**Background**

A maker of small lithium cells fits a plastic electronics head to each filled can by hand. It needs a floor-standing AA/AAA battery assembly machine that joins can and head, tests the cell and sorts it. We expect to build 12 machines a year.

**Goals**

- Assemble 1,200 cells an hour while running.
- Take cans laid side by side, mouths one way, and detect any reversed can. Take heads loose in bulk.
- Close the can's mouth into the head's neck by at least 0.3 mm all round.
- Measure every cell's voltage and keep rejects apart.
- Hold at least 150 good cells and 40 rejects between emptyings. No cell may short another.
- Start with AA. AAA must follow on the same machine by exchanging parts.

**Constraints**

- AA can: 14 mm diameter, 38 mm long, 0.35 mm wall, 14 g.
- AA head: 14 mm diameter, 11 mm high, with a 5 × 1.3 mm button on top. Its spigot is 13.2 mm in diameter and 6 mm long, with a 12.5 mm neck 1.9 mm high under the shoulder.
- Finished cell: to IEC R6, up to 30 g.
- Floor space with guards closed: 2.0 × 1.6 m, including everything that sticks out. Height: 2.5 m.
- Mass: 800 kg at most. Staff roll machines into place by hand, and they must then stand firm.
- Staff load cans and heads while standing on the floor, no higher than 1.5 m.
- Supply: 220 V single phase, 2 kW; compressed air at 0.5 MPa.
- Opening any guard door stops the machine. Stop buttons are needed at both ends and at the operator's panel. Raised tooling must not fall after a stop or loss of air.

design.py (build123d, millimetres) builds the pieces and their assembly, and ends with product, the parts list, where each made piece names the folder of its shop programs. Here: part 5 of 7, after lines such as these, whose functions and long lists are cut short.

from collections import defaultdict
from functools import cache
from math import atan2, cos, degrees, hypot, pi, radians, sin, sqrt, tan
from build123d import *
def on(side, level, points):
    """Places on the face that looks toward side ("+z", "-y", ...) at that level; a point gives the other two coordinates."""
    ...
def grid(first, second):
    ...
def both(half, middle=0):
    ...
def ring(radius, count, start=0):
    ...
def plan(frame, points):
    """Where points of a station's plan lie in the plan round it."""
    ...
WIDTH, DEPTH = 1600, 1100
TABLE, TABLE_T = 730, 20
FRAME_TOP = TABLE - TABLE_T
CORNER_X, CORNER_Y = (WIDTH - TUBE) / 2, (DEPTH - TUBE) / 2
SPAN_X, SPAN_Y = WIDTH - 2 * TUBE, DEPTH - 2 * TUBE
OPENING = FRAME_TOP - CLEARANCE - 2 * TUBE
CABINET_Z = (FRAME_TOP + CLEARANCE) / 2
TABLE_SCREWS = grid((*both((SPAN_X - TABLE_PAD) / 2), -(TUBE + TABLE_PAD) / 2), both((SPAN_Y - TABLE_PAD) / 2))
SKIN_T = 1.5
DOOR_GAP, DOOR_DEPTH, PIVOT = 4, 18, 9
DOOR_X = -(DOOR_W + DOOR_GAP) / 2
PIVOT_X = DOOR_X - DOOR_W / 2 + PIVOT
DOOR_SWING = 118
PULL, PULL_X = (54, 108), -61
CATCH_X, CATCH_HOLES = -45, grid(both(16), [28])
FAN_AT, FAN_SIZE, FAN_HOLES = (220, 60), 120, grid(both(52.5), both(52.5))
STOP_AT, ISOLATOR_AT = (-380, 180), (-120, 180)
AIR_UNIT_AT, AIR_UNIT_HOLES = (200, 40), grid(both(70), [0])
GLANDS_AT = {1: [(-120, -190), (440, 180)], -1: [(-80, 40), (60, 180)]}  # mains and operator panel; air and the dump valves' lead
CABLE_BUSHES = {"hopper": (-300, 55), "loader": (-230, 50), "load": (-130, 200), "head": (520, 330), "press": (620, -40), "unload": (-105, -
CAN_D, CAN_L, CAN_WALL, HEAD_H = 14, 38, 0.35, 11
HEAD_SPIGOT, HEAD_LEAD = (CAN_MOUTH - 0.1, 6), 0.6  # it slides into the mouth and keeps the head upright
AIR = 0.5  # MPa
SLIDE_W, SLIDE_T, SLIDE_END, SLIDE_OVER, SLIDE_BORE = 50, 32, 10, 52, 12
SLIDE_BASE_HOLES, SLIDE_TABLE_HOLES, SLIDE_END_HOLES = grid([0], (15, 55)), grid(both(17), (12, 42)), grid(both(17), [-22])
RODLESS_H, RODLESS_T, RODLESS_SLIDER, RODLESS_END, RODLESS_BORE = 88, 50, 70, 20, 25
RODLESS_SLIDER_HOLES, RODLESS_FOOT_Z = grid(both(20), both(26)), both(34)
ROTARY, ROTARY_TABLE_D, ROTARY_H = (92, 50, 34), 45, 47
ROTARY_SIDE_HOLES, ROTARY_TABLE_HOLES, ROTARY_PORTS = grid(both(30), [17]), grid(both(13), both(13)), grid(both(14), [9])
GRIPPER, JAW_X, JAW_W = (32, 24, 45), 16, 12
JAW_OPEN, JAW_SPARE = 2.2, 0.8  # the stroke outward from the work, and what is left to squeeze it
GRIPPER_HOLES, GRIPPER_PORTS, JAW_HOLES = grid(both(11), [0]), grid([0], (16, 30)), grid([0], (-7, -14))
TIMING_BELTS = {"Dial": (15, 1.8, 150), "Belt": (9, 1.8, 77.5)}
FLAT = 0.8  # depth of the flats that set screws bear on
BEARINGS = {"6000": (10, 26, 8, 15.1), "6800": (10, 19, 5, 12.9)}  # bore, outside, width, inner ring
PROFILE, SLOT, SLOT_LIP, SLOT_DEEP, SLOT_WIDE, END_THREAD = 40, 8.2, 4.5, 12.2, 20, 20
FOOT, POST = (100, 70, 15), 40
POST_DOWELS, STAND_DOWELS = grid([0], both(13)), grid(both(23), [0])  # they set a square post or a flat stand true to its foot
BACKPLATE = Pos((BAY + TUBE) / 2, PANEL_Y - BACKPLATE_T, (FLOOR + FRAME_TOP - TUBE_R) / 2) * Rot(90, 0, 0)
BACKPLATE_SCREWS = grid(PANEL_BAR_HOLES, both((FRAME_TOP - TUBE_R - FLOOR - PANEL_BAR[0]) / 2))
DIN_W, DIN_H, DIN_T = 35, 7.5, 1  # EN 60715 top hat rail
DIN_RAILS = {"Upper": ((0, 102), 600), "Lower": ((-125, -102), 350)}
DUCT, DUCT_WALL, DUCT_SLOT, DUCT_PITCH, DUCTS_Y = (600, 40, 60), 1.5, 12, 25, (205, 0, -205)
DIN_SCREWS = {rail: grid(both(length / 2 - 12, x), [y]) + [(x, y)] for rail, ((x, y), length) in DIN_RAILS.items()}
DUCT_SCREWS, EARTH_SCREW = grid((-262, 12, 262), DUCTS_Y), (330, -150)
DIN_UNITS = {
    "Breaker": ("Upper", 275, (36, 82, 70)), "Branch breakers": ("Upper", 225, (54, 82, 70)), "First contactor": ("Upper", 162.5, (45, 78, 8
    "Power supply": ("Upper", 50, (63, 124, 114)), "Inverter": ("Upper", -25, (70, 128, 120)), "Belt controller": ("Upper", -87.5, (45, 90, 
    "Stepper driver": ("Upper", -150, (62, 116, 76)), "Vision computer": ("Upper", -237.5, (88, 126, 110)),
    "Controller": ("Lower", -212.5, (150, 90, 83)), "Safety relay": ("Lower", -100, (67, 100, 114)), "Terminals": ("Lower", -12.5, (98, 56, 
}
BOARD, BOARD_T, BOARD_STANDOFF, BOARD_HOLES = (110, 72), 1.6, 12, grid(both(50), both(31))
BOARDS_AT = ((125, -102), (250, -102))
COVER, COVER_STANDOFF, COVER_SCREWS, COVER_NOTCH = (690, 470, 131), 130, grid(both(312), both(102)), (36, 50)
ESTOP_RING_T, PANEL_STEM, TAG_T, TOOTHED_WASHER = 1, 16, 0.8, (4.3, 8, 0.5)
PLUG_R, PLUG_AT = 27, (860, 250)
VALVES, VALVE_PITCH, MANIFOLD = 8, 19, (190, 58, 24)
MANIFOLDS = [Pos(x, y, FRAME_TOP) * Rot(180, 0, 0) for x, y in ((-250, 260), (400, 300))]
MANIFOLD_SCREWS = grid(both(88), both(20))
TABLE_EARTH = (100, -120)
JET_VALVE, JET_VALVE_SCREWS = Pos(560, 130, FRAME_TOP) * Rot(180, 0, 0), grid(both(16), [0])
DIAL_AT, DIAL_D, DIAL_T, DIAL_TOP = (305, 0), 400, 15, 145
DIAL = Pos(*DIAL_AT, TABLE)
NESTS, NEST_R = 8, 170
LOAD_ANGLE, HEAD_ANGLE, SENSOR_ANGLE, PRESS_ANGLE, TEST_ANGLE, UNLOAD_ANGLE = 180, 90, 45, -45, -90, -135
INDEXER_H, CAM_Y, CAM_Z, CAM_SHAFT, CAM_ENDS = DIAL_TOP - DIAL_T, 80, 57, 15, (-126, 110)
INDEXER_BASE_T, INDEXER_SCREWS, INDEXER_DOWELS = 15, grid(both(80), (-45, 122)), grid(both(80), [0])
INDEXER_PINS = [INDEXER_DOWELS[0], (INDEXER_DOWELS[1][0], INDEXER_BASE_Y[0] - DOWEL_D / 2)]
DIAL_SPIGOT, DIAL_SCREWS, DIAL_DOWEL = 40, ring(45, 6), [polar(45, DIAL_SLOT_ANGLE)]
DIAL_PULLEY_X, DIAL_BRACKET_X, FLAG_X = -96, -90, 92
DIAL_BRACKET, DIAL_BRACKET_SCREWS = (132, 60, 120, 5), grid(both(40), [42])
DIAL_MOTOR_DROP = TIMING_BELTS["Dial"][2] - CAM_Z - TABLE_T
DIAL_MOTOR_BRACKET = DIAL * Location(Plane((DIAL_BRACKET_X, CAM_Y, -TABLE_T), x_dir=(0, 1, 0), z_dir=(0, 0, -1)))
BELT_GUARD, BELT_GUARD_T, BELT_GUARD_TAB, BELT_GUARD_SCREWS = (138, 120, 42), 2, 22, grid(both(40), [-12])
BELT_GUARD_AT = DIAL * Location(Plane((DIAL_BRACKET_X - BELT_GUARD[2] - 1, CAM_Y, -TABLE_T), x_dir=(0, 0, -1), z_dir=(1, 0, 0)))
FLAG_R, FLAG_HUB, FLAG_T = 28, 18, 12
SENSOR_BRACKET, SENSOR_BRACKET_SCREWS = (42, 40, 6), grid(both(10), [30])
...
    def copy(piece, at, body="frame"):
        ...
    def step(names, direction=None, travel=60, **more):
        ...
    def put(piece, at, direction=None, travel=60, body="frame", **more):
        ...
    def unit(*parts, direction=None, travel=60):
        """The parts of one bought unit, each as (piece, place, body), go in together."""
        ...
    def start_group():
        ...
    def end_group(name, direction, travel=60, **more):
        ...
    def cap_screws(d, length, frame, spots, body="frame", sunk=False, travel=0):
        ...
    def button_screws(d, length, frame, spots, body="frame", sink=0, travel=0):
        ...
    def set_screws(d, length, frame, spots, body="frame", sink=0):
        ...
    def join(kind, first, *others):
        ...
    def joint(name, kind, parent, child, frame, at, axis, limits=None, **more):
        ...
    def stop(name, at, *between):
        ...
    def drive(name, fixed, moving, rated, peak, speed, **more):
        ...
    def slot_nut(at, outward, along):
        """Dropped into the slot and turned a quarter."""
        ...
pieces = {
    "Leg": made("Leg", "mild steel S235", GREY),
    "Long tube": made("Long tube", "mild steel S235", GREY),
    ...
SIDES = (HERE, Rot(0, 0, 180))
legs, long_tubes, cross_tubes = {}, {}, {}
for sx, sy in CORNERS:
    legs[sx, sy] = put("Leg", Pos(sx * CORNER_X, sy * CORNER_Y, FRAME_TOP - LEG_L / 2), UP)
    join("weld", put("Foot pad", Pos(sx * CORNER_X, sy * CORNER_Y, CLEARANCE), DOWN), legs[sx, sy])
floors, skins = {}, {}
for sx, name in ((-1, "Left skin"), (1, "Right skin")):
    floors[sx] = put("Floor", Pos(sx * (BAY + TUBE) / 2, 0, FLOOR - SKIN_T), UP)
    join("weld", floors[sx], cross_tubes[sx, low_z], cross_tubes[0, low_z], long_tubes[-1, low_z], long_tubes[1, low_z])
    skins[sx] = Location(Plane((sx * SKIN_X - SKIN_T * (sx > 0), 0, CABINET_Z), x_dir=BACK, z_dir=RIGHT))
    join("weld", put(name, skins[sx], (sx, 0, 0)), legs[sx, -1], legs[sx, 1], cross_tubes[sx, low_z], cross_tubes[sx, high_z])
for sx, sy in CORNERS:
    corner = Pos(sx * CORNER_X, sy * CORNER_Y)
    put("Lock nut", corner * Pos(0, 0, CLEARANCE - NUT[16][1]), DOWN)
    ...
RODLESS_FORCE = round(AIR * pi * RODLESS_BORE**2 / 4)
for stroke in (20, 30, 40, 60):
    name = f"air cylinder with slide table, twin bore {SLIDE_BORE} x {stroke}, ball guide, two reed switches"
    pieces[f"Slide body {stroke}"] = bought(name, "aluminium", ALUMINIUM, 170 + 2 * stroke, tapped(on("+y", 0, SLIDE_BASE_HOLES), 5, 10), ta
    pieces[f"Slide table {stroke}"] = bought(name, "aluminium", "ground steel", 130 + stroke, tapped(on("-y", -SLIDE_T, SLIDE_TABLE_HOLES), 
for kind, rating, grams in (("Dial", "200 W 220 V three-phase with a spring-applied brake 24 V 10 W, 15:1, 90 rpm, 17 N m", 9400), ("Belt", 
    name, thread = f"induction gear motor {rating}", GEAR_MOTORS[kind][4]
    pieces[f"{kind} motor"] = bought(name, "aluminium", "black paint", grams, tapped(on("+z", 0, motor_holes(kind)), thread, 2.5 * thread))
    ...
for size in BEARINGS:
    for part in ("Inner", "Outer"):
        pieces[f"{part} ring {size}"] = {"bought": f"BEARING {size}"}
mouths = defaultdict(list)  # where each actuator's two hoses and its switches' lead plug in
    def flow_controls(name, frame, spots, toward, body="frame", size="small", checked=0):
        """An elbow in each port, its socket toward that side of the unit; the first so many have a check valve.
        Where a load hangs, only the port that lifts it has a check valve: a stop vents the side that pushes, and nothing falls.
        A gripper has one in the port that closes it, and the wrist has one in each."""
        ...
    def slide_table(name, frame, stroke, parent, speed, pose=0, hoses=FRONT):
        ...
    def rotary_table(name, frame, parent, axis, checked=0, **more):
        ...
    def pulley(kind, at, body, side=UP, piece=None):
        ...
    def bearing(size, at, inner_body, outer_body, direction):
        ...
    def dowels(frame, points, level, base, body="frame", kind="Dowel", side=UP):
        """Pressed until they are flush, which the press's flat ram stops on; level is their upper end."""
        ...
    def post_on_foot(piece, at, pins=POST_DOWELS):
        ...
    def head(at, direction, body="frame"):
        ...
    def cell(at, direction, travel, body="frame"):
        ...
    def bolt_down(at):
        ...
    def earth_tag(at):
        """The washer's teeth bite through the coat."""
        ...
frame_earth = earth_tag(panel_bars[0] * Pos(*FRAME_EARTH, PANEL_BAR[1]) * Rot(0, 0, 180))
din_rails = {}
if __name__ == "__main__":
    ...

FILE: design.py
    for kind, (at, _) in DIN_RAILS.items():
        din_rails[kind] = put(f"{kind} rail", BACKPLATE * Pos(at), FRONT)
        button_screws(4, 6, BACKPLATE, on("+z", DIN_T, DIN_SCREWS[kind]))
    for name, (kind, x, _) in DIN_UNITS.items():
        at, length = DIN_RAILS[kind]
        join("clamp", put("Contactor" if "contactor" in name else name, BACKPLATE * Pos(x, at[1]), LEFT if kind == "Upper" else RIGHT, length + 100), din_rails[kind])
    for y in DUCTS_Y:
        put("Duct", BACKPLATE * Pos(0, y), FRONT)
        button_screws(4, 6, BACKPLATE, on("+z", DUCT_WALL, [p for p in DUCT_SCREWS if p[1] == y]), travel=80)
        put("Duct lid", BACKPLATE * Pos(0, y), FRONT)
    for at in BOARDS_AT:
        step([copy("Board standoff", BACKPLATE * Pos(at) * Pos(x, y)) for x, y in BOARD_HOLES], FRONT, 20)
        put("Valve board", BACKPLATE * Pos(at) * Pos(0, 0, BOARD_STANDOFF), FRONT)
        cap_screws(3, 6, BACKPLATE * Pos(at), on("+z", BOARD_STANDOFF + BOARD_T, BOARD_HOLES))
    backplate_earth = earth_tag(BACKPLATE * Pos(EARTH_SCREW))
    step([copy("Cover standoff", BACKPLATE * Pos(x, y)) for x, y in COVER_SCREWS], FRONT, 20)
    end_group("backplate", None, path=[[0, -20, 0], [0, 0, 620]])
    for row in (BACKPLATE_SCREWS[::2], BACKPLATE_SCREWS[1::2]):
        button_screws(6, 10, BACKPLATE, on("+z", 0, row))


    def outside(side, at):
        """A place on a side skin, z outward."""
        return skins[side] * Pos(at) * (Pos(0, 0, SKIN_T) if side > 0 else Rot(0, 180, 0))


    def panel_device(piece, at, sheet, legend=True):
        if legend:
            put("Legend ring", at, way(at, UP), 10)
        put(piece, at * Pos(0, 0, ESTOP_RING_T * legend), way(at, UP), 30)
        put("Contact block", at * Pos(0, 0, -sheet), way(at, DOWN), 90)


    def gland(at, sheet):
        put("Gland", at, way(at, UP), 20)
        put("Gland nut", at * Pos(0, 0, -sheet), way(at, DOWN), 15)


    for side in (-1, 1):
        panel_device("Stop button", outside(side, STOP_AT), SKIN_T)
    panel_device("Isolator knob", outside(1, ISOLATOR_AT), SKIN_T)
    for side, spots in GLANDS_AT.items():
        for at in spots:
            gland(outside(side, at), SKIN_T)
    fan = outside(1, FAN_AT) * Pos(0, 0, -SKIN_T) * Rot(0, 180, 0)
    put("Fan", fan, LEFT)
    button_screws(4, 12, outside(1, FAN_AT), on("+z", 0, FAN_HOLES))
    air_unit = outside(-1, AIR_UNIT_AT)
    put("Air unit", air_unit, LEFT)
    cap_screws(5, 10, air_unit, on("-z", -SKIN_T, AIR_UNIT_HOLES), travel=90)
    put("Mains plug", Pos(*PLUG_AT, PLUG_R) * Rot(-90, 0, 0), RIGHT)
    put("Backplate cover", BACKPLATE * Pos(0, 0, COVER_STANDOFF + SKIN_T) * Rot(0, 180, 0), FRONT, 140)
    button_screws(5, 8, BACKPLATE, on("+z", COVER_STANDOFF + SKIN_T, COVER_SCREWS))

    # ---- Cabinet doors, on pivots that the tubes hide
    for wall, side in zip(("front", "rear"), SIDES):
        for k, roll in enumerate((0, 180), 1):
            name, frame = f"{wall} cabinet door {k}", side * Pos(0, -DEPTH / 2, CABINET_Z) * Rot(0, roll, 0)
            at = frame * Pos(CATCH_X, 0, -OPENING / 2)
            catch = put("Magnetic catch", at, way(side, FRONT))
            cap_screws(4, 12, at, on("+z", 8, CATCH_HOLES))
            door = put("Cabinet door", frame * Pos(DOOR_X, 0) * Rot(-90, 0, 0), way(side, FRONT), body=name)
            for end in (frame * Pos(PIVOT_X, PIVOT) * Rot(turn, 0, 0) * Pos(0, 0, -OPENING / 2) for turn in (0, 180)):
                put("Pivot spacer", end, way(side, FRONT), 20)
                put("Pivot screw", end * Pos(0, 0, 6), path=[way(end, (0, 0, 40)), way(frame, (120, 130, 0))])
            pull = frame * Pos(PULL_X, 0) * Rot(90, 0, 0)
            step([rim := copy("Cabinet pull", pull, name), copy("Cabinet pull cup", pull, name)], way(side, FRONT), 30)
            join("snap", rim, door)
            joint(name, "hinge", "frame", name, frame, (PIVOT_X, PIVOT, 0), DOWN, (0, DOOR_SWING))
            stop(name, 0, door, catch)
            stop(name, DOOR_SWING, door, legs[tuple(1 if v > 0 else -1 for v in point(frame, PIVOT_X, 0, 0)[:2])])

    # ---- The table is dressed on trestles with the valves and the dial's drive
    start_group()
    table = put("Table", Pos(0, 0, FRAME_TOP))
    for x, y in CABLE_BUSHES.values():
        join("snap", put("Cable bush", Pos(x, y, TABLE), UP, 30), table)

    for at in MANIFOLDS:
        put("Valve manifold", at, DOWN)
        cap_screws(5, 35, at, on("+z", MANIFOLD[2], MANIFOLD_SCREWS))
    table_earth = earth_tag(Pos(*TABLE_EARTH, FRAME_TOP) * Rot(180, 0, 0))
    put("Jet valve", JET_VALVE, DOWN)
    cap_screws(4, 30, JET_VALVE, on("+z", 22, JET_VALVE_SCREWS))
    put("Dial motor bracket", DIAL_MOTOR_BRACKET, DOWN)
    cap_screws(8, 20, DIAL_MOTOR_BRACKET, on("+z", DIAL_BRACKET[3], DIAL_BRACKET_SCREWS))
    dial_motor_at = DIAL_MOTOR_BRACKET * Location(Plane((0, DIAL_BRACKET[3], DIAL_MOTOR_DROP), x_dir=UP, z_dir=FRONT))
    dial_motor = unit(("Dial motor", dial_motor_at), ("Dial motor shaft", dial_motor_at, "dial motor"), direction=RIGHT)
    cap_screws(8, 20, dial_motor_at, on("+z", DIAL_BRACKET[3], motor_holes("Dial")))
    motor_pulley = pulley("Dial", dial_motor_at * Pos(0, 0, DIAL_BRACKET[3] + DIAL_BRACKET_X - DIAL_PULLEY_X), "dial motor")


    # ---- Indexer and dial
    cam = DIAL * Pos(0, CAM_Y, CAM_Z)
    start_group()
    _, turret, cam_shaft = unit(("Indexer housing", DIAL), ("Indexer turret", DIAL, "dial"), ("Indexer cam", cam, "cam"))
    cam_pulley = pulley("Dial", cam * Location(Plane((DIAL_PULLEY_X, 0, 0), x_dir=UP, z_dir=LEFT)), "cam", piece="Torque limiter")
    flag = cam * Location(Plane((FLAG_X, 0, 0), x_dir=UP, z_dir=RIGHT))
    put("Dwell flag", flag, RIGHT, 30, "cam")
    set_screws(5, 10, flag, FLAG_SCREW, "cam", FLAG_HUB - CAM_SHAFT / 2 + FLAT - 10)
    end_group("indexer", UP)
    dowels(DIAL, INDEXER_PINS, INDEXER_BASE_T, table)
    cap_screws(10, 30, DIAL, on("+z", INDEXER_BASE_T, INDEXER_SCREWS), travel=120)
    dial_belt = put("Dial timing belt", cam * Location(Plane((DIAL_PULLEY_X - pulley_middle("Dial"), 0, 0), x_dir=DOWN, z_dir=LEFT)), in_place="wound")
    put("Belt guard", BELT_GUARD_AT, LEFT)
    cap_screws(5, 12, BELT_GUARD_AT, on("+x", BELT_GUARD_T, BELT_GUARD_SCREWS))
    end_group("table", UP, 450)
    cap_screws(10, 35, HERE, on("+z", TABLE, TABLE_SCREWS))
    start_group()
    post_on_foot("Head anvil post", HEAD_ANVIL_FOOT)
    head_anvil = HEAD_ANVIL_FOOT * Rot(0, 0, HEAD_ANGLE) * Pos(0, 0, HEAD_ANVIL_TOP)
    put("Anvil", head_anvil * Pos(0, 0, -ANVIL[2]), UP)
    button_screws(5, 20, head_anvil, on("+z", 0, ANVIL_SCREWS))
    end_group("head anvil", UP)
    bolt_down(HEAD_ANVIL_FOOT)
    for piece, at, sensor, height in (("Dwell", DWELL_SENSOR, "Proximity switch", CAM_Z), ("Dwell", TRIP_SENSOR, "Proximity switch", CAM_Z),
                                      ("Nest", NEST_SENSOR, "Fibre head", NEST_SENSOR_Z), ("Can", CAN_SENSOR, "Fibre head", CAN_SENSOR_Z)):
        put(f"{piece} sensor bracket", at, UP)
        cap_screws(5, 16, at, on("+z", SENSOR_BRACKET[2], SENSOR_BRACKET_SCREWS))
        put(sensor, at * on("+y", SENSOR_BRACKET[2], [(0, height)])[0], way(at, BACK), 25)
    start_group()
    dial_top = DIAL * Pos(0, 0, DIAL_TOP)
    dial = put("Dial", dial_top, body="dial")
    sleeves = []
    for k, (x, y) in enumerate(ring(NEST_R, NESTS)):
        name, at, angle = f"nest {k + 1}", dial_top * Pos(x, y), k * 360 / NESTS
        join("press", put("Nest bush", at, UP, 30, "dial"), dial)
        spring = put("Nest spring", at * Pos(0, 0, NEST_BUSH_FLANGE[1]), UP, 30, "dial")
        sleeves.append(put("Nest sleeve", at, UP, 60, name))
        clip = put("Circlip", at * Pos(0, 0, CLIP_Z), DOWN, 20, name)
        join("snap", clip, sleeves[-1])
        plug = put("Nest plug", at, UP, 80, name)
        join("rests", plug, sleeves[-1])
        if angle == TEST_ANGLE % 360:
            join("rests", cell(at * Pos(0, 0, CAN_SEAT), UP, 50, name), plug)
        elif angle != UNLOAD_ANGLE % 360:
            join("rests", can := put("Can", at * Pos(0, 0, CAN_SEAT), UP, 50, name), plug)
            if not HEAD_ANGLE <= angle <= LOAD_ANGLE:
                join("rests", head(at * Pos(0, 0, CAN_RIM), UP, name), can)
        joint(name, "slide", "dial", name, at, (0, 0, 0), DOWN, (0, NEST_SINK))
        stop(name, 0, clip, dial)
        springs.append({"copy": spring, "from": ["dial", point(at, 0, 0, NEST_BUSH_FLANGE[1])], "to": [name, point(at, 0, 0, SLEEVE_SHOULDER)]})
    end_group("dial", UP)
    dowels(dial_top, DIAL_DOWEL, 0, turret, "dial")
    cap_screws(8, 25, dial_top, on("+z", 0, DIAL_SCREWS), "dial")
    joint("dial", "hinge", "frame", "dial", DIAL, (0, 0, INDEXER_H - 20), DOWN, after={"press": -PRESS_POSE})
    joint("cam", "hinge", "frame", "cam", cam, (0, 0, 0), RIGHT)
    joint("dial motor", "hinge", "frame", "dial motor", cam, (DIAL_BRACKET_X, 0, -TIMING_BELTS["Dial"][2]), RIGHT)
    couples.append({"follows": "cam", "drive": "dial", "ratio": NESTS, "between": [cam_shaft, turret], "unit": True})  # the mean ratio: 270 degrees of the cam index the dial and 90 lock it
    couples.append({"follows": "dial motor", "drive": "cam", "between": [motor_pulley, cam_pulley], "belt": dial_belt})
    drive("dial", *dial_motor, 13, 6 * LIMITER_TORQUE, 90, brake=True)  # what the torque limiter passes at mid-index and in the mean; the indexer bears 20 and 35

    # ---- Press with the test head
    start_group()
    put("Press base", PRESS)
    put("Anvil riser", PRESS * Pos(0, 0, PRESS_T), UP)
    cap_screws(8, 25, PRESS, on("-z", 0, RISER_SCREWS), sunk=True)
    put("Anvil", PRESS * Pos(0, 0, ANVIL_TOP - ANVIL[2]), UP)
    button_screws(5, 20, PRESS, on("+z", ANVIL_TOP, ANVIL_SCREWS))
    step([copy("Guide post", PRESS * Pos(x, y, PRESS_T - GUIDE_SEAT)) for x, y in GUIDES], UP)
    cap_screws(8, 20, PRESS, on("-z", 0, GUIDES), sunk=True)
    press_sides = [PRESS * Pos(0, y + PRESS_T / 2) * Rot(90, 0, 0) for y in both(PRESS_SIDE_Y)]
    step([copy("Press side", at) for at in press_sides], UP)
    cap_screws(10, 25, PRESS, on("-z", 0, grid(PRESS_SIDE_SCREWS, both(PRESS_SIDE_Y))), sunk=True)
    put("Press tie", PRESS * Location(Plane((TIE_X, 0, TIE_Z), x_dir=BACK, z_dir=RIGHT)), way(PRESS, RIGHT))
    cap_screws(8, 35, press_sides[0], on("+z", PRESS_T, TIE_SCREWS))
    cap_screws(8, 35, press_sides[1], on("-z", 0, TIE_SCREWS))
    start_group()
    test_plate, tester = press_sides[0] * Pos(0, 0, PRESS_T), PRESS * Pos(TEST_X, TEST_SLIDE_Y, TEST_Z)
    put("Test plate", test_plate)
    slide_table("test head", tester, TEST_STROKE, "frame", 200)
    cap_screws(5, 16, tester, on("+y", TEST_PLATE_T, SLIDE_BASE_HOLES))
    put("Probe block", tester * Pos(0, 0, -SLIDE_END), DOWN, 30, "test head")
    cap_screws(4, 20, tester, on("-z", -SLIDE_END - PROBE_BLOCK_T, SLIDE_END_HOLES), "test head", True)
    for kind, ((x, y), z, length) in PROBES.items():
        name = f"screw-in spring test probe M{PROBE_D}, {length + PROBE_PUSH} long, 4 mm travel, 3 N, 3 A"
        pieces[f"{kind} probe"] = bought(name, "brass", "gold", length / 20, tapped(on("+z", length, [(0, 0)]), PROBE_D, PROBE_THREAD, True))
        put(f"{kind} probe", tester * Pos(x, y, z + TEST_STROKE - TEST_Z), DOWN, 30, "test head")
    end_group("test head", way(PRESS, FRONT))
    cap_screws(6, 25, test_plate, on("+z", TEST_PLATE_T, TEST_PLATE_SCREWS))
    end_group("press", way(PRESS, RIGHT), 200)
    for spot in PRESS_DOWELS:
        dowels(PRESS, [spot], PRESS_T, table, kind="Long dowel")
    for spot in on("+z", PRESS_T, PRESS_BASE_SCREWS):
        cap_screws(10, 35, PRESS, [spot])
    start_group()
    ram, holder, tip = (PRESS * Pos(0, 0, z) for z in (RAM_Z, RAM_Z - HOLDER_L, PUNCH_TIP))
    put("Ram", ram, body="press")
    for x, y in GUIDES:
        put("Ball bush", ram * Pos(x, y, RAM_T), UP, 90, "press")
        cap_screws(5, 12, ram * Pos(x, y, RAM_T), on("+z", BUSH_FLANGE_T, BUSH_HOLES), "press", True)
    put("Floating joint", ram * Pos(0, 0, RAM_T), UP, 30, "press")
    put("Punch holder", holder, DOWN, 20, "press")
    cap_screws(6, 25, holder, on("-z", HOLDER_L - HOLDER_FLANGE_T, HOLDER_SCREWS), "press")
    start_group()
    punch = put("Punch", tip, body="press")
    join("press", put("Punch insert", tip, UP, 70, "press"), punch)
    join("press", put("Spring pin", tip * on("+x", 0, [(0, PIN_Z)])[0], way(tip, RIGHT), 30, "press"), punch)
    end_group("punch", DOWN, PUNCH_L)
    set_screws(6, 8, holder, HOLDER_SET_SCREW, "press", (HOLDER_D - PUNCH_SHANK) / 2 - 8 + 0.015)
    end_group("ram", UP, 260)
    start_group()
    crown, cylinder = PRESS * Pos(0, 0, PRESS_H), PRESS * Pos(0, 0, PRESS_H + PRESS_T)
    put("Press crown", crown)
    press_cylinder = unit(("Press cylinder", cylinder), ("Press rod", cylinder * Pos(0, 0, -PRESS_POSE), "press"), direction=UP, travel=90)
    cap_screws(8, 35, crown, on("-z", 0, CYLINDER_HOLES))
    flow_controls("press", cylinder, on("+y", CYLINDER_W / 2, CYLINDER_PORTS), RIGHT, size="large", checked=1)
    end_group("crown", UP, 90)
    cap_screws(10, 35, crown, on("+z", PRESS_T, grid(CROWN_SCREWS, both(PRESS_SIDE_Y))))
    cap_screws(8, 30, crown, on("+z", PRESS_T, GUIDES))
    joint("press", "slide", "frame", "press", PRESS, (0, 0, PRESS_H), DOWN, (-PRESS_POSE, PRESS_STROKE - PRESS_POSE))  # it ends with the holder on the nest and the nest on the anvil
    drive("press", *press_cylinder, round(AIR * pi * (PRESS_BORE**2 - ROD_D**2) / 4), round(1.2 * AIR * pi * (PRESS_BORE**2 - ROD_D**2) / 4), 100)
    followers.extend({"joint": f"nest {k + 1}", "between": [sleeve, punch], "toward": -1} for k, sleeve in enumerate(sleeves))
    press_down = PRESS_STROKE - PRESS_POSE - PUNCH_WEDGE

    # ---- Loader
    start_group()
    post_on_foot("Loader post", LOADER_FOOT)
    loader_plate = LOADER * Pos(0, 0, LOADER_PLATE_Z - LOADER_PLATE_T)
    put("Loader plate", loader_plate, UP)
    cap_screws(8, 16, loader_plate, on("+z", LOADER_PLATE_T, LOADER_POST_SCREWS), sunk=True)
    end_group("loader stand", UP)
    bolt_down(LOADER_FOOT)
    start_group()
    rotary_table("turner", TURNER, "frame", DOWN)
    pocket = put("Turner pocket", LOADER, RIGHT, 20, "turner")
    cap_screws(4, 16, LOADER, on("+x", TURNER_FACE + POCKET_FLANGE_T, ROTARY_TABLE_HOLES), "turner")
    join("rests", put("Can", LOADER * Pos(0, CAN_L / 2, (CAN_D - CHANNEL) / 2) * Rot(90, 0, 0), FRONT, 40, "turner"), pocket)
    end_group("turner", UP)
    put("Cradle", LOADER, UP)
    start_group()
    pusher = LOADER * Location(Plane((0, PUSHER_Y, 0), x_dir=LEFT, z_dir=BACK))
    put("Pusher bracket", pusher)
    pusher_parts = unit(("Pusher cylinder", pusher), ("Pusher rod", pusher, "pusher"), direction=FRONT)
    put("Plunger", pusher * Pos(0, 0, PLUNGER_BACK), BACK, 20, "pusher")
    flow_controls("pusher", pusher, on("+y", 11, PUSHER_PORTS), RIGHT)
    end_group("pusher", UP)
    cap_screws(5, 20, loader_plate, on("-z", 0, TURNER_SCREWS + CRADLE_SCREWS + PUSHER_BRACKET_SCREWS))
    joint("pusher", "slide", "frame", "pusher", pusher, (0, 0, 0), UP, (0, PUSHER_STROKE))
    drive("pusher", *pusher_parts, round(AIR * pi * PUSHER_BORE**2 / 4), round(1.2 * AIR * pi * PUSHER_BORE**2 / 4), 300)

    # ---- Can hopper
    def hopper_walls(piece, t, frame, bars, fit_shoes=None):
        """The rear plate, the bars and the front plate."""
        half = BARS[bars[0][0]][2] / 2
        put(piece, frame * Pos(0, 0, -half - t))
        for kind, *place in bars:
            put(f"{kind} hopper bar", frame * bar_place(*place), FRONT)
        screws = bar_screws(bars) + (fit_shoes() if fit_shoes else [])
        put(piece, frame * Pos(0, 0, half), FRONT)
        for side, z in (("+z", half + t), ("-z", -half - t)):
            cap_screws(4, 20, frame, on(side, z, screws))


    def shoes():
        put("Hopper shoe", hopper_sides[1], FRONT)
        start_group()
        put("Brush shoe", HOPPER)
        brush = HOPPER * Pos(BRUSH_AT)
        join("crimp", *unit(("Bristles", brush), ("Brush back", brush), direction=LEFT, travel=20))
        cap_screws(3, 10, brush, on("-x", -BRUSH_BACK[0], BRUSH_SCREWS), sunk=True)
        end_group("brush shoe", FRONT)
        return either_hand(SHOE_PLATE_SCREWS)


    hopper_sides = (HOPPER, HOPPER * Rot(0, 180, 0))
    start_group()
    hopper_walls("Hopper plate", HOPPER_T, HOPPER, HOPPER_BARS, shoes)
    roller = put("Metering roller", HOPPER, FRONT, body="roller")
    put("Can chute", HOPPER * CHUTE, DOWN)
    for side, hand in zip(hopper_sides, (1, -1)):
        put("Hopper cheek", side * Pos(0, 0, HOPPER_GAP / 2), way(side, UP))
        cap_screws(4, 20, side, on("+z", HOPPER_FACE, either_hand(SHOE_CHEEK_SCREWS) + [(hand * x, y) for x, y in plan(CHUTE, CHUTE_SCREWS)]))
        bearing("6000", side * Pos(0, 0, HOPPER_FACE - BEARINGS["6000"][2]), "roller", "frame", way(side, UP))
    cheek_face, coupling = HOPPER * Pos(0, 0, HOPPER_FACE), HOPPER * Pos(0, 0, -HOPPER_FACE)
    start_group()
    put("Roller shaft", HOPPER, body="roller")
    put("Step disc", cheek_face, FRONT, 30, "roller")
    set_screws(4, 5, cheek_face, DISC_SCREW, "roller", (DISC_HUB - ROLLER_SHAFT) / 2 + FLAT - 5)
    end_group("roller shaft", FRONT, 110)
    set_screws(6, 12, HOPPER, ROLLER_SCREW, "roller", 13 + FLAT - 12)
    put("Fork sensor", cheek_face, DOWN, 20)
    cap_screws(3, 10, cheek_face, on("+z", 4, FORK_SCREWS))
    put("Shaft coupling", coupling, BACK, 30, "roller")
    step([copy("Motor standoff", hopper_sides[1] * Pos(x, y, HOPPER_FACE)) for x, y in STEPPER_HOLES], BACK, 20)
    stepper_at = coupling * Pos(0, 0, -STANDOFF)
    stepper = unit(("Stepper", stepper_at), ("Stepper shaft", stepper_at, "roller"), direction=BACK)
    cap_screws(4, 12, stepper_at, on("-z", -STEPPER_FLANGE_T, STEPPER_HOLES), travel=70)
    for spot, radius in zip(COUPLING_SCREWS, (ROLLER_SHAFT / 2 - FLAT, 3.5)):
        set_screws(4, 8, coupling, [spot], "roller", 12.5 - radius - 8)
    chute_sensor = HOPPER * CHUTE * on("-z", -HOPPER_GAP / 2 - CHUTE_WALL[0], [CHUTE_SENSOR])[0]
    put("Fibre head", chute_sensor, BACK, 20)
    for x, foot in zip(HOPPER_POSTS_X, HOPPER_FEET):
        for side, hand in zip(hopper_sides, (1, -1)):
            put("Hopper post", side * Pos(hand * x, HOPPER_POST_TOP - HOPPER_POST_L, HOPPER_FACE), way(side, UP))
            cap_screws(4, 25, side, on("+z", HOPPER_FACE + HOPPER_POST[1], grid([hand * x], HOPPER_POST_SCREWS)), sunk=True)
        put("Hopper foot", foot, DOWN)
        cap_screws(5, 20, foot, on("-z", 0, HOPPER_POST_FEET), sunk=True)
    end_group("can hopper", UP)
    for foot in HOPPER_FEET:
        cap_screws(8, 25, foot, on("+z", HOPPER_FOOT[2], HOPPER_FOOT_SCREWS))
    join("rests", put("Can", HOPPER * Pos(0, GROOVE_R + (CAN_D - ROLLER_GROOVE) / 2, CAN_L / 2) * Rot(180, 0, 0), UP, 230, "roller"), roller)
    joint("roller", "hinge", "frame", "roller", HOPPER, (0, 0, 0), DOWN)
    drive("roller", *stepper, 1, 1.2, 150)

    # ---- Head feed
    put("Bowl drive", BOWL, UP)
    cap_screws(8, 20, BOWL, on("+z", 8, BOWL_DRIVE_SCREWS))
    start_group()
    bowl = put("Bowl", BOWL * Pos(0, 0, BOWL_Z))
    bowl_sensor, jet = (BOWL * Pos(0, 0, BOWL_Z) * sorter_port(m) for m in SORTER_PORTS)
    for insert, piece, at in (("Fibre insert", "Fibre head", bowl_sensor), ("Jet insert", "Flow control", jet)):
        join("press", put(insert, at, way(at, UP), 15), bowl)  # melted in
        put(piece, at, way(at, UP), 15)
    end_group("bowl", UP)
    put("Bowl clamp", BOWL * Pos(0, 0, BOWL_Z + BOWL_HUB), UP, 90)
    button_screws(6, 30, BOWL, on("+z", BOWL_Z + BOWL_HUB + BOWL_CLAMP[1], BOWL_SCREWS), travel=90)
    put("Track feeder", TRACK_FEEDER, UP)
    cap_screws(5, 20, TRACK_FEEDER, on("+z", 8, TRACK_FEEDER_SCREWS))
    track = put("Head track", TRACK, UP)
    cap_screws(4, 12, TRACK * Pos(TRACK_FEEDER_X, 0), on("+z", TRACK_FLANGE[1] - TRACK_T, TRACK_SCREWS))
    track_sensor = TRACK * on("+y", TRACK_GROOVE / 2 + TRACK_WALL[0], [TRACK_SENSOR])[0]
    put("Fibre head", track_sensor, BACK, 20)
    start_group()
    post_on_foot("Separator stand", SEPARATOR_FOOT, STAND_DOWELS)
    end_group("separator stand", UP)
    bolt_down(SEPARATOR_FOOT)
    start_group()
    slide_table("separator", SEPARATOR_SLIDE, SEPARATOR_STROKE, "frame", 200, pose=SEPARATOR_STROKE)
    separator_at = Pos(DIAL_AT[0], TRACK_Y - SEPARATOR_STROKE, TABLE + SEPARATOR_FLOOR)
    separator = put("Separator", separator_at, LEFT, 20, "separator")
    cap_screws(4, 16, separator_at, on("-x", SEPARATOR_UPRIGHT[0], SEPARATOR_SCREWS), "separator", travel=40)
    end_group("separator", UP, 80)
    cap_screws(5, 25, SEPARATOR_SLIDE, on("+y", SEPARATOR_STAND[1], SLIDE_BASE_HOLES))
    join("rests", head(separator_at * Pos(0, 0, HEAD_SPIGOT[1]), UP, "separator"), separator)
    for k in range(6):
        join("rests", head(TRACK * Pos(TRACK_L - (k + 0.5) * TRACK_GROOVE, 0, HEAD_SPIGOT[1]), UP), track)
    start_group()
    hopper_walls("Head hopper plate", HEAD_HOPPER_T, HEAD_HOPPER, HEAD_HOPPER_BARS)
    start_group()
    spout, level_sensor = put("Spout", HEAD_HOPPER), HEAD_HOPPER * LEVEL_PORT[0]
    join("press", put("Fibre insert", level_sensor, UP, 15), spout)  # melted in
    put("Fibre head", level_sensor, UP, 15)
    end_group("spout", LEFT)
    for side, hand in (("+z", 1), ("-z", -1)):
        cap_screws(4, 12, HEAD_HOPPER, on(side, hand * (HEAD_HOPPER_FACE + SPOUT_WALL), SPOUT_SCREWS))
    vibrator = HEAD_HOPPER * Pos(*VIBRATOR_AT, -HEAD_HOPPER_FACE) * Rot(0, 180, 0)
    put("Vibrator", vibrator, BACK)
    cap_screws(4, 12, vibrator, on("+z", 4, VIBRATOR_SCREWS))
    buffers = [HEAD_HOPPER * spot for spot in on("-z", -HEAD_HOPPER_FACE, BUFFERS_AT)]
    for at in buffers:
        unit(("Buffer plate", at), ("Buffer rubber", at), ("Buffer plate", at * Pos(0, 0, BUFFER[1]) * Rot(180, 0, 0)), direction=BACK, travel=30)
    put("Hopper carrier", HEAD_HOPPER * Pos(0, 0, -HEAD_HOPPER_FACE - BUFFER[1] - CARRIER_T), BACK)
    step([copy("Buffer nut", at * Pos(0, 0, BUFFER[1] + CARRIER_T)) for at in buffers], BACK, 15)
    start_group()
    post_on_foot("Handler post", HEAD_HOPPER_FOOT)
    end_group("head hopper post", FRONT)

    cap_screws(6, 45, HEAD_HOPPER_FOOT, on("+y", POST / 2, plan(Pos(0, TRAVERSE_Z), BEAM_SCREWS)), sunk=True)
    end_group("head hopper", UP)
    bolt_down(HEAD_HOPPER_FOOT)
    start_group()
    post_on_foot("Controller post", FEED_FOOT)
    put("Controller plate", FEED_PLATE_AT, FRONT)
    cap_screws(5, 16, FEED_PLATE_AT, on("+z", FEED_PLATE[2], FEED_POST_SCREWS), sunk=True)
    feed_controller = FEED_PLATE_AT * Pos(8, -6, FEED_PLATE[2])
    put("Feed controller", feed_controller, FRONT)
    cap_screws(4, 10, FEED_PLATE_AT, on("+z", FEED_PLATE[2] + 2, FEED_CONTROLLER_SCREWS), travel=90)
    end_group("feed controller", UP)
    bolt_down(FEED_FOOT)

    # ---- Handlers
    def gripper(name, at, parent, finger, spare=JAW_SPARE):
        """A gripper with its fingers, closed to the size of the work."""
        sides = {name: at, name + " jaw": at * Rot(0, 0, 180)}
        start_group()
        case, *jaws = unit(("Gripper body", at, parent), *(("Gripper jaw", side, body) for body, side in sides.items()))
        fingers = []
        for body, side in sides.items():
            fingers.append(put(finger, side, way(side, RIGHT), 20, body))
            cap_screws(3, 12, side, on("+x", JAW_X + FINGER_BACK, JAW_HOLES), body)
            joint(body, "slide", parent, body, side, (10, 0, 5), RIGHT, (-spare, JAW_OPEN))
        flow_controls(name, at, on("-y", -GRIPPER[1] / 2, GRIPPER_PORTS), LEFT, parent, checked=1)
        end_group(name, way(at, DOWN), 20)
        couples.append({"follows": name + " jaw", "drive": name, "ratio": 1, "between": jaws[::-1], "unit": True})
        drive(name, case, jaws[0], 34, 41, 60)
        return fingers


    tools = []
    for kind, (frame, stroke, lift_stroke, post, pose) in HANDLERS.items():
        name = f"guided rodless air cylinder {RODLESS_BORE} x {stroke}, shock absorbers, two reed switches"
        ports = on("+z", RODLESS_H / 2, grid(rodless_ends(stroke), [-RODLESS_T / 2]))
        pieces[f"{kind} traverse body"] = bought(name, "aluminium", ALUMINIUM, 800 + 3 * stroke, tapped(ports, 5, 5))
        pieces[f"{kind} traverse slider"] = bought(name, "aluminium", ALUMINIUM, 650, tapped(on("-y", -RODLESS_T, RODLESS_SLIDER_HOLES), 5, 12))
        traverse, lift, grip = (f"{kind.lower()} {axis}" for axis in ("traverse", "lift", "gripper"))
        foot, beam, carriage = HANDLER_FEET[kind], frame * Pos(0, BEAM_Y, TRAVERSE_Z), frame * Pos(pose, 0)
        start_group()
        post_on_foot("Handler post", foot)
        put(f"{kind} beam", beam * Rot(-90, 0, 0), way(frame, FRONT))
        cap_screws(6, 45, foot, on("+y", POST / 2, plan(Pos(0, TRAVERSE_Z), BEAM_SCREWS)), sunk=True)
        rodless = unit((f"{kind} traverse body", beam), (f"{kind} traverse slider", beam * Pos(pose, 0), traverse), direction=way(frame, FRONT))
        cap_screws(6, 50, beam, on("-y", 4 - RODLESS_T, grid(rodless_ends(stroke), RODLESS_FOOT_Z)), sunk=True)
        flow_controls(traverse, beam, ports, BACK)
        mouths[traverse][2] = ["frame", point(beam, post + (-15 if pose else 15), -2, RODLESS_H / 2 + 3), way(beam, BACK)]
        joint(traverse, "slide", "frame", traverse, beam, (pose, -RODLESS_T / 2, 0), RIGHT, (-pose, stroke - pose))
        drive(traverse, *rodless, RODLESS_FORCE, round(1.2 * RODLESS_FORCE), 400)
        slide = carriage * Pos(0, LIFT_Y, LIFT_Z)
        put("Lift adapter", slide * Pos(0, ADAPTER_T) * Rot(90, 0, 0), way(frame, FRONT), body=traverse)
        cap_screws(5, 12, slide, on("-y", 0, plan(Pos(0, TRAVERSE_Z - LIFT_Z), RODLESS_SLIDER_HOLES)), traverse, True)
        slide_table(lift, slide, lift_stroke, traverse, 300)
        cap_screws(5, 16, slide, on("+y", ADAPTER_T, SLIDE_BASE_HOLES), traverse)
        start_group()
        if kind == "Unload":
            hanger, wrist = slide * Pos(0, -SLIDE_T) * Rot(90, 0, 0), carriage * Location(Plane(WRIST_AT, x_dir=DOWN, z_dir=RIGHT))
            arm = wrist * Pos(0, 0, ROTARY_H)
            hand = arm * Location(Plane((-WRIST_ABOVE, WRIST_ARM_FACE - GRIPPER[2], WRIST_OUT), x_dir=UP, z_dir=BACK))
            put("Wrist hanger", hanger, body=lift)
            rotary_table("wrist", wrist, lift, UP, checked=2, after={traverse: -stroke})
            cap_screws(5, 16, hanger, on("-z", 0, HANGER_SCREWS), lift)
            put("Wrist arm", arm, way(arm, UP), 20, "wrist")
            cap_screws(4, 12, arm, on("+z", WRIST_ARM_T[0], ROTARY_TABLE_HOLES), "wrist", True)
            fingers = gripper(grip, hand, "wrist", "Side finger", 0)  # the cell that it holds ends its range; empty, it closes as far as the others
            cap_screws(4, 16, arm, WRIST_ARM_SCREWS, "wrist")
            end_group("wrist", way(frame, FRONT))
            cap_screws(4, 16, hanger, on("+z", HANGER_T, SLIDE_TABLE_HOLES), lift)
            tool_point = point(hand, 0, 0, -SIDE_REACH)
            cell(Pos(*tool_point) * Pos(0, 0, DIAL_TOP + CAN_SEAT - UNLOAD_GRIP_Z), DOWN, 30, "wrist")
        else:
            bracket, hand = (carriage * Pos(0, 0, GRIPPER_Z + z) for z in (GRIPPER[2], 0))
            put("Gripper bracket", bracket, body=lift)
            fingers = gripper(grip, hand, lift, "Finger")
            cap_screws(4, 16, bracket, on("+z", GRIPPER_BRACKET_T, GRIPPER_HOLES), lift)
            end_group(f"{kind.lower()} hand", DOWN, 20)
            cap_screws(4, 16, bracket, on("-z", 0, LIFT_END_SCREWS), lift)
            tool_point = point(carriage, 0, 0, GRIP_Z + lift_stroke + FINGER_T / 2)
        tools.append({"on": fingers[0], "at": tool_point, "payload_kg": 0.03})
        end_group(f"{kind.lower()} handler", UP, 100)
        bolt_down(foot)

    load_foot = HANDLER_FEET["Load"]
    hub = load_foot * Pos(0, -POST / 2, HUB_SCREWS[0][1] + 22)
    put("Sensor hub", hub, FRONT, 15)
    cap_screws(4, 25, hub, on("-y", 10 - HUB[1], grid([0], both(22))))
    put("Camera rod", load_foot * Pos(0, 0, FOOT[2] + HANDLER_POST_L), UP, 30)
    camera_arm = load_foot * Pos(0, 0, CAMERA_ARM_Z)
    put("Camera arm", camera_arm, UP, 80)
    set_screws(6, 10, camera_arm, CAMERA_ARM_SCREW, sink=15 - CAMERA_ROD[0] / 2 - 10)
    camera = camera_arm * Pos((CAMERA_ARM + CAMERA[0]) / 2, -HANDLER_POST_Y)
    put("Camera", camera, RIGHT, 30)
    cap_screws(3, 25, camera_arm, on("-x", -CAMERA_ARM / 2, CAMERA_SCREWS))

    # ---- Conveyor
    start_group()
    post_on_foot("Separator stand", SWEEPER_FOOT, STAND_DOWELS)
    end_group("sweeper stand", UP)
    bolt_down(SWEEPER_FOOT)
    start_group()
    across = CONVEYOR * Rot(-90, 0, 0)  # z points to the rear
    idler_at = across * Pos(-BELT_CENTRES, 0)
    put("Conveyor bed", CONVEYOR * Pos(sum(BED_X) / 2, 0))
    drive_roller = put("Drive roller", across, UP, body="belt")
    start_group()
    axle = put("Idler axle", idler_at)
    rings = [bearing("6800", idler_at * Pos(0, 0, IDLER_STEP), "frame", "idler", BACK)]
    idler = put("Idler roller", idler_at, FRONT, 70, "idler")
    rings.append(bearing("6800", idler_at * Rot(180, 0, 0) * Pos(0, 0, IDLER_STEP), "frame", "idler", FRONT))
    join("press", axle, *(inner for inner, _ in rings))
    join("press", idler, *(outer for _, outer in rings))
    end_group("idler", UP)
    belt = put("Conveyor belt", across * Rot(0, 0, 180), FRONT, 70)
    rails = {}
    for piece, side, turn in (("Rear rail", 1, 0), ("Front rail", -1, 180)):
        bearing("6800", across * Rot(turn, 0, 0) * Pos(0, 0, PROFILE / 2), "belt", "frame", (0, side, 0))
        for x, _ in RAIL_SCREWS:
            slot_nut(point(across, x, 0, side * PROFILE / 2), (0, side, 0), RIGHT)
        rails[side] = put(piece, across * Pos(0, 0, side * PROFILE / 2), (0, side, 0))
        button_screws(5, 20, across * Rot(turn, 0, 0), on("+z", RAIL_FACE, RAIL_SCREWS))
    cap_screws(4, 45, idler_at, on("-x", -RAIL_TAIL, AXLE_SCREWS))
    belt_sensor = CONVEYOR * on("+y", RAIL_FACE, [BELT_SENSOR])[0]
    put("Fibre head", belt_sensor, BACK, 20)
    roller_pulley = pulley("Belt", across * Pos(0, 0, BELT_PULLEY_Y), "belt", DOWN)
    for at in STANDS:
        put("Conveyor stand", at, BACK)
        cap_screws(5, 12, at, on("+y", STAND[3], plan(Pos(0, CONVEYOR.position.Z - TABLE), STAND_SCREWS)))
    end_group("conveyor", FRONT, 150)
    for at in STANDS:
        cap_screws(8, 20, at, on("+z", STAND[3], STAND_FOOT_SCREWS))
    put("Belt motor bracket", BELT_MOTOR_BRACKET, FRONT)
    cap_screws(8, 20, BELT_MOTOR_BRACKET, on("+z", BELT_BRACKET[3], BELT_BRACKET_SCREWS))
    belt_motor_at = BELT_MOTOR_BRACKET * Location(Plane((0, BELT_BRACKET[3], BELT_MOTOR_Z), x_dir=UP, z_dir=FRONT))
    belt_motor = unit(("Belt motor", belt_motor_at), ("Belt motor shaft", belt_motor_at, "belt motor"), direction=FRONT)
    cap_screws(5, 12, belt_motor_at, on("+z", BELT_BRACKET[3], motor_holes("Belt")), travel=14)
    belt_pulley = pulley("Belt", belt_motor_at * Pos(0, 0, BELT_BRACKET[3] + BELT_PULLEY_Y - BELT_BRACKET_Y), "belt motor")
    timing_belt = put("Belt timing belt", across * Pos(0, 0, BELT_PULLEY_Y + pulley_middle("Belt")) * Rot(0, 0, -degrees(atan2(*BELT_MOTOR_AT[::-1]))), in_place="wound")
    joint("belt", "hinge", "frame", "belt", CONVEYOR, (0, 0, 0), FRONT)
    joint("idler", "hinge", "frame", "idler", idler_at, (0, 0, 0), DOWN)
    joint("belt motor", "hinge", "frame", "belt motor", belt_motor_at, (0, 0, 0), DOWN)
    couples.append({"follows": "belt motor", "drive": "belt", "between": [belt_pulley, roller_pulley], "belt": timing_belt})
    couples.append({"follows": "idler", "drive": "belt", "between": [idler, drive_roller], "belt": belt})
    drive("belt", *belt_motor, 1.4, 1.7, 684)
    for x in (-190, -560):
        join("rests", cell(CONVEYOR * Pos(x, 0, BELT_TOP + CAN_D / 2) * Rot(0, 90, 0), UP, 20), belt)

    # ---- Outlet
    start_group()
    slide_table("sweeper", SWEEPER_SLIDE, SWEEP_STROKE, "frame", 100, pose=SWEEP_STROKE, hoses=BACK)
    sweep_bar = Pos(SWEEPER_SLIDE.position.X, SWEEP_FACE, SWEEPER_SLIDE.position.Z) * Rot(90, 0, 0)
    end_group("sweeper", LEFT, 20)
    cap_screws(5, 25, SWEEPER_SLIDE, on("+y", SEPARATOR_STAND[1], SLIDE_BASE_HOLES))
    put("Sweep bar", sweep_bar, FRONT, 20, "sweeper")
    cap_screws(4, 16, sweep_bar, on("+z", SWEEP_T, SWEEP_SCREWS), "sweeper")
    start_group()
    rest = put("Tray rest", REST)
    cap_screws(5, 8, REST, REST_PINS)
    tray_sensors = [REST * spot for spot in REST_SENSORS]
    step([copy("Fibre head", at) for at in tray_sensors], way(tray_sensors[0], UP), 20)
    end_group("tray rest", UP)
    cap_screws(6, 16, REST, on("+z", REST_T, REST_SCREWS))
    for kind, at in TRAY_PLACES.items():
        join("rests", put(f"{kind} tray", at, path=[way(at, (0, 0, 8)), [0, LANE_L + TRAY_GRIP + 20, 0]]), rest, rails[1])

    # ---- Guard frame: each bar hangs by the button head of its end screw in the slot of the next
    UPRIGHT, ACROSS = Rot(0, -90, 0), Rot(0, 0, 90)
    doors, door_stops = {}, defaultdict(list)
    edge_x, edge_y = (SPAN_X - GUARD_GAP) / 2, (SPAN_Y - GUARD_GAP) / 2
    for wall, sy in (("front", -1), ("rear", 1)):
        doors[f"{wall} left door"] = ("Narrow", (-edge_x, sy * DEPTH / 2), RIGHT, (0, sy, 0))
        doors[f"{wall} middle door"] = ("Narrow", (MID_POST_X - (PROFILE + GUARD_GAP) / 2, sy * DEPTH / 2), LEFT, (0, sy, 0))
    doors["front right door"] = ("Wide", (edge_x, -DEPTH / 2), LEFT, FRONT)
    for wall, sx in (("left", -1), ("right", 1)):
        doors[f"{wall} side door 1"] = ("Side", (sx * WIDTH / 2, -edge_y), BACK, (sx, 0, 0))
        doors[f"{wall} side door 2"] = ("Side", (sx * WIDTH / 2, edge_y), FRONT, (sx, 0, 0))


    def door_frame(kind, hinge_at, along, outward):
        """The door's frame (origin at the hinges' gap, the door toward +x, the outside toward -y), whether it stands upright (1) or on its head (-1), and the place of the door's switch."""
        frame = Location(Plane((*hinge_at, GUARD_Z), x_dir=along, z_dir=Vector(outward).cross(Vector(along))))
        return frame, way(frame, UP)[2], GUARD_DOORS[kind] + GUARD_GAP / 2 - STILE / 2 - HINGE_SCREW_X


    def fit_door_stops(wall, end):
        """On the sill (-1) or the rail (1) of the wall that looks that way."""
        for name, (kind, hinge_at, along, outward) in doors.items():
            if outward == wall:
                frame, flip, lock_x = door_frame(kind, hinge_at, along, outward)
                at = frame * Pos(lock_x - DOOR_STOP_IN, PROFILE, end * flip * (RAIL_Z - GUARD_Z)) * Rot(0, 90 - 90 * end * flip, 0)
                slot_nut(point(at, 0, 0, 0), way(frame, BACK), along)
                door_stops[name].append(put("Door stop", at, way(frame, BACK), 30))
                button_screws(5, 20, at, on("+y", DOOR_STOP[1], [(0, 0)]))


    def end_screws(at, length):
        for side, x in (("+x", length / 2 + SLOT_LIP), ("-x", -length / 2 - SLOT_LIP)):
            button_screws(8, 20, at, on(side, x, [(0, 0)]))


    def guard_bar_with_screws(piece, at, length, direction, travel=60, stops_of=None):
        start_group()
        name = put(piece, at)
        end_screws(at, length)
        if stops_of:
            fit_door_stops(*stops_of)
        end_group(name, direction, travel)
        return name


    long_sills, long_rails, mid_posts, side_sills, side_rails, corner_posts = {}, {}, {}, {}, {}, {}
    for sy in (-1, 1):
        start_group()
        sill, rail = Pos(0, sy * CORNER_Y, SILL_Z), Pos(0, sy * CORNER_Y, RAIL_Z)
        long_sills[sy] = put("Long sill", sill)
        mid_posts[sy] = guard_bar_with_screws("Mid post", Pos(MID_POST_X, sy * CORNER_Y, GUARD_Z) * UPRIGHT, BAY_H, RIGHT, SPAN_X / 2)
        long_rails[sy] = put("Long rail", rail, LEFT, SPAN_X / 2)
        end_screws(sill, SPAN_X)
        end_screws(rail, SPAN_X)
        for end in (-1, 1):
            fit_door_stops((0, sy, 0), end)
        end_group(f"guard wall {sy}", (0, sy, 0), 100)
        button_screws(8, 40, sill, on("+z", PROFILE / 2, grid(LONG_SILL_SCREWS, [0])), sink=SLOT_DEEP)
    start_group()
    fixed = Pos(SPAN_X / 2 - RIGHT_BAY / 2, CORNER_Y, GUARD_Z) * Rot(90, 0, 0)
    put("Fixed pane", fixed * Pos(0, 0, -PANE_T / 2))
    put("Pane gasket", fixed, in_place="wound")
    end_group("fixed pane", RIGHT, RIGHT_BAY + 30)
    for sx in (-1, 1):
        sill = Pos(sx * CORNER_X, 0, SILL_Z) * ACROSS
        side_sills[sx] = guard_bar_with_screws("Side sill", sill, SPAN_Y, (sx, 0, 0), stops_of=((sx, 0, 0), -1))
        button_screws(8, 40, sill, on("+z", PROFILE / 2, grid(SIDE_SILL_SCREWS, [0])), sink=SLOT_DEEP)
        for sy in (-1, 1):
            corner_posts[sx, sy] = put("Corner post", Pos(sx * CORNER_X, sy * CORNER_Y, GUARD_Z) * UPRIGHT, UP, GUARD_H + 20)
        side_rails[sx] = guard_bar_with_screws("Side rail", Pos(sx * CORNER_X, 0, RAIL_Z) * ACROSS, SPAN_Y, UP, stops_of=((sx, 0, 0), 1))
    for sx in (-1, 1):
        put("Side rail", Pos(sx * ROOF_BEAM_X, 0, RAIL_Z) * ACROSS, UP)
        for sy in (-1, 1):
            corner = Location(Plane((sx * (ROOF_BEAM_X + PROFILE / 2), sy * SPAN_Y / 2, RAIL_Z), x_dir=(sx, 0, 0), z_dir=(0, 0, -sx * sy)))
            slot_nut(point(corner, BRACKET_HOLE, 0, 0), (0, -sy, 0), RIGHT)
            slot_nut(point(corner, 0, BRACKET_HOLE, 0), (sx, 0, 0), BACK)
            put("Corner bracket", corner, way(corner, (0.6, 0.8, 0)))
            for side in ("+x", "+y"):
                button_screws(5, 16, corner, on(side, BRACKET_T, [(BRACKET_HOLE, 0)]), travel=60)

    # ---- Monitor, on the rear middle post
    monitor_plate = Pos(MONITOR_AT[0], SPAN_Y / 2, MONITOR_AT[1]) * Rot(90, 0, 0)
    for x, y in MONITOR_PLATE_SCREWS:
        slot_nut(point(monitor_plate, x, y, 0), FRONT, UP)
    put("Monitor plate", monitor_plate, FRONT)
    button_screws(5, 16, monitor_plate, on("+z", MONITOR_PLATE_T, MONITOR_PLATE_SCREWS))
    monitor = monitor_plate * Pos(0, 0, MONITOR_PLATE_T)
    put("Monitor", monitor, FRONT)
    button_screws(4, 12, monitor_plate, on("-z", 0, VESA))

    # ---- Operator panel, on the rear right post
    for x, z in ARM_SCREWS:
        slot_nut(point(ARM, x, 0, z), BACK, UP)
    put("Panel arm", ARM, RIGHT)
    button_screws(5, 16, ARM, on("+y", ARM_T, ARM_SCREWS))
    panel = ARM * PANEL_ON_ARM
    panel_face, panel_gland = panel * Pos(0, 0, PANEL_FACE), panel * on("-y", -PANEL_BOX[1] / 2, [PANEL_GLAND])[0]
    put("Panel box", panel, way(panel, UP))
    button_screws(5, 8, panel, on("+z", PANEL_T, PANEL_SCREWS), travel=100)
    gland(panel_gland, PANEL_T)
    start_group()

    put("Panel lid", panel_face * Rot(0, 180, 0))
    put("Touch screen", panel_face * Pos(SCREEN_AT), way(panel, UP))
    cap_screws(3, 8, panel_face * Pos(SCREEN_AT), on("-z", -PANEL_T, SCREEN_STUDS))
    for name, at in PANEL_BUTTONS.items():
        panel_device(f"{name} button", panel_face * Pos(at), PANEL_T, name == "Stop")
    end_group("panel lid", way(panel, UP))
    for side, y in (("+y", PANEL_LID[1] / 2), ("-y", -PANEL_LID[1] / 2)):
        cap_screws(3, 8, panel, on(side, y, PANEL_LID_SCREWS))

    # ---- Guard doors
    def guard_door(name, kind, hinge_at, along, outward):
        (frame, flip, lock_x), width = door_frame(kind, hinge_at, along, outward), GUARD_DOORS[kind]
        middle = frame * Pos((width + GUARD_GAP) / 2, STILE_D / 2)
        hinge_stile, lock_stile = middle * Pos((STILE - width) / 2, 0), middle * Pos((width - STILE) / 2, 0) * Rot(0, 0, 180)
        start_group()
        stile_name = put("Hinge stile", hinge_stile, body=name)
        door_rails = [put(f"{kind} door rail", middle * Pos(0, 0, sz * (GUARD_DOOR_H - STILE) / 2) * Rot(0, 90 * sz, 0), along, body=name) for sz in (-flip, flip)]
        cap_screws(5, 25, hinge_stile, [s * Pos(0, 0, -STILE_SINK) for s in STILE_SCREWS], name)
        start_group()
        pane = put(f"{kind} door pane", middle * Rot(90, 0, 0) * Pos(0, 0, -PANE_T / 2), body=name)
        put(f"{kind} door gasket", middle * Rot(90, 0, 0), body=name, in_place="wound")
        end_group(f"{name} pane", along, width)
        put("Lock stile", lock_stile, along, body=name)
        cap_screws(5, 25, lock_stile, [s * Pos(0, 0, -STILE_SINK) for s in STILE_SCREWS], name)
        pull = middle * Pos(width / 2 - GUARD_PULL_IN, -PANE_T / 2) * Rot(90, 0, 0)
        step([rim := copy("Guard pull", pull, name), copy("Guard pull cup", pull, name)], outward, 30)
        join("snap", rim, pane)
        at = frame * Pos(lock_x, STILE_D, flip * SWITCH_Z)
        put("Switch target", at, way(frame, BACK), 20, name)
        button_screws(5, 16, at, on("+y", 5, [(0, 0)]), name)
        end_group(name, outward)
        for z in both(HINGE_Z):
            at = frame * Pos(0, 0, z)
            slot_nut(point(at * HINGE_POST_SCREW[0], 0, 0, -HINGE_T), outward, UP)
            leaves = [copy("Post leaf", at), copy("Door leaf", at, name)]
            step(leaves, outward, 20)
            button_screws(5, 16, at, HINGE_POST_SCREW)
            button_screws(5, 16, at, HINGE_DOOR_SCREW, name)
        at = frame * Pos(lock_x, PROFILE, flip * (RAIL_Z - GUARD_Z)) * Rot(0, 90 - 90 * flip, 0)
        slot_nut(point(at, 0, 0, 0), way(frame, BACK), along)
        put("Door switch", at, way(frame, BACK), 30)
        button_screws(5, 16, at, on("+y", 5, [(0, 0)]))
        joint(name, "hinge", "frame", name, frame, (0, -HINGE_T, 0), DOWN, (0, HINGE_SWING))
        for pair in zip(door_rails, door_stops[name]):
            stop(name, 0, *pair)
        stop(name, HINGE_SWING, leaves[0], stile_name)
        door_switches.append(at)


    door_switches = []
    for name, door in doors.items():
        guard_door(name, *door)


    # ---- Slot strips, broken at the hinges
    def strip(kind, bar, at, outward, along):
        join("snap", put(f"{kind} strip", Location(Plane(at, x_dir=along, z_dir=outward)), outward, 20), bar)


    def post_strips(kind, post, x, y, outward, ends=(-1, 1)):
        strip("Post", post, (x, y, GUARD_Z), outward, UP)
        for sz in ends:
            strip(kind, post, (x, y, GUARD_Z + sz * (HINGE_Z + (STRIP_BREAK + STRIPS[kind]) / 2)), outward, UP)


    for s in (-1, 1):
        for z, long_bars, side_bars in ((SILL_Z, long_sills, side_sills), (RAIL_Z, long_rails, side_rails)):
            strip("Long", long_bars[s], (0, s * DEPTH / 2, z), (0, s, 0), RIGHT)
            strip("Side", side_bars[s], (s * WIDTH / 2, 0, z), (s, 0, 0), BACK)
        post_strips("Mid post end", mid_posts[s], MID_POST_X, s * DEPTH / 2, (0, s, 0))
    for (sx, sy), post in corner_posts.items():
        post_strips("Post end", post, sx * WIDTH / 2, sy * CORNER_Y, (sx, 0, 0))
        if (sx, sy) != (1, 1):  # the panel's arm and cable take that slot
            post_strips("Post end", post, sx * CORNER_X, sy * DEPTH / 2, (0, sy, 0), (-1,) if (sx, sy) == (-1, -1) else (-1, 1))

    # ---- Roof
    for x, y in (*ROOF_SCREWS, BEACON_AT):
        slot_nut((x, y, ROOF), UP, RIGHT)
    roof = put("Roof pane", Pos(0, 0, ROOF), UP)
    join("snap", put("Roof bush", Pos(*ROOF_CABLE_AT, ROOF + PANE_T), UP, 20), roof)
    button_screws(5, 16, HERE, on("+z", ROOF + PANE_T, ROOF_SCREWS))
    beacon = Pos(*BEACON_AT, ROOF + PANE_T)
    step([copy("Beacon base", beacon), copy("Beacon dome", beacon)], UP)

    # ---- Signal tower
    for x, z in TOWER_SCREWS:
        slot_nut((x, -DEPTH / 2, z), FRONT, UP)
    put("Tower bracket", Pos(TOWER_AT[0], -DEPTH / 2, TOWER_AT[1]) * Rot(90, 0, 0), FRONT)
    cap_screws(5, 20, HERE, on("-y", -DEPTH / 2 - TOWER_BRACKET_T, TOWER_SCREWS), sunk=True)
    tower = Pos(TOWER_AT[0], -DEPTH / 2 - TOWER_BRACKET_T - KNUCKLE / 2, TOWER_AT[1]) * Rot(0, TOWER_LEAN, 0)
    lenses = [copy(f"{colour} lens", tower * Pos(0, 0, TOWER_LAMPS + k * LENS_STEP)) for k, colour in enumerate(("Green", "Amber", "Red"))]
    step([copy("Tower knuckle", tower), copy("Tower stem", tower), *lenses], FRONT)
    cap_screws(6, 30, tower, on("-y", -KNUCKLE / 2, [(0, 0)]), sunk=True)


    # ---- Cables and hoses
    BLACK, LIGHT, EARTH, BLUE = "black rubber", "#b8bab6 rubber", "#9cb42a rubber", "#2a64c8 rubber"


    def lead(d, finish, *route, bend=0):
        """Straight runs with round corners; a body's name among the points says what carries the points after it."""
        body, stations = "frame", []
        for item in route:
            if isinstance(item, str):
                body = item
            elif not stations or (Vector(item) - stations[-1][1]).length > 0.5:
                stations.append((body, Vector(item)))
        runs = [b - a for (_, a), (_, b) in zip(stations, stations[1:])]
        through = [(*stations[0], runs[0])]
        for k, (before, after) in enumerate(zip(runs, runs[1:]), 1):
            body, corner = stations[k]
            rooms = (before.length * (0.98 if k == 1 else 0.49), after.length * (0.98 if k == len(runs) - 1 else 0.49))
            cut = min(max(bend, 3.5 * d) * tan(radians(min(before.get_angle(after), 170)) / 2), *rooms)
            if cut > 0.5:
                through += [(body, corner - before.normalized() * cut, before), (body, corner + after.normalized() * cut, after)]
        through.append((*stations[-1], runs[-1]))
        cables.append({"d": d, "finish": finish, "through": [[body, [round(v, 2) for v in at], [round(v, 4) for v in run.normalized()]] for body, at, run in through]})


    def terminal(name, side, k=0):
        """From a unit's k-th terminal on its upper (1) or lower (-1) side, through a slot, to the middle of the duct."""
        if name in DIN_UNITS:
            rail, x, (width, height, _) = DIN_UNITS[name]
            y, z = DIN_RAILS[rail][0][1], 22 + len(cables) % 4 * 6
        else:
            (x, y), (width, height), z = BOARDS_AT[name], (BOARD[0] - 20, BOARD[1]), BOARD_STANDOFF + 6
        slots = [s for s in range(-275, 276, DUCT_PITCH) if abs(s - x) < width / 2]
        duct = min(DUCTS_Y, key=lambda level: abs(level - y - side * 100))
        return [point(BACKPLATE, slots[k % len(slots)], level, z) for level in (y + side * height / 2, duct)]
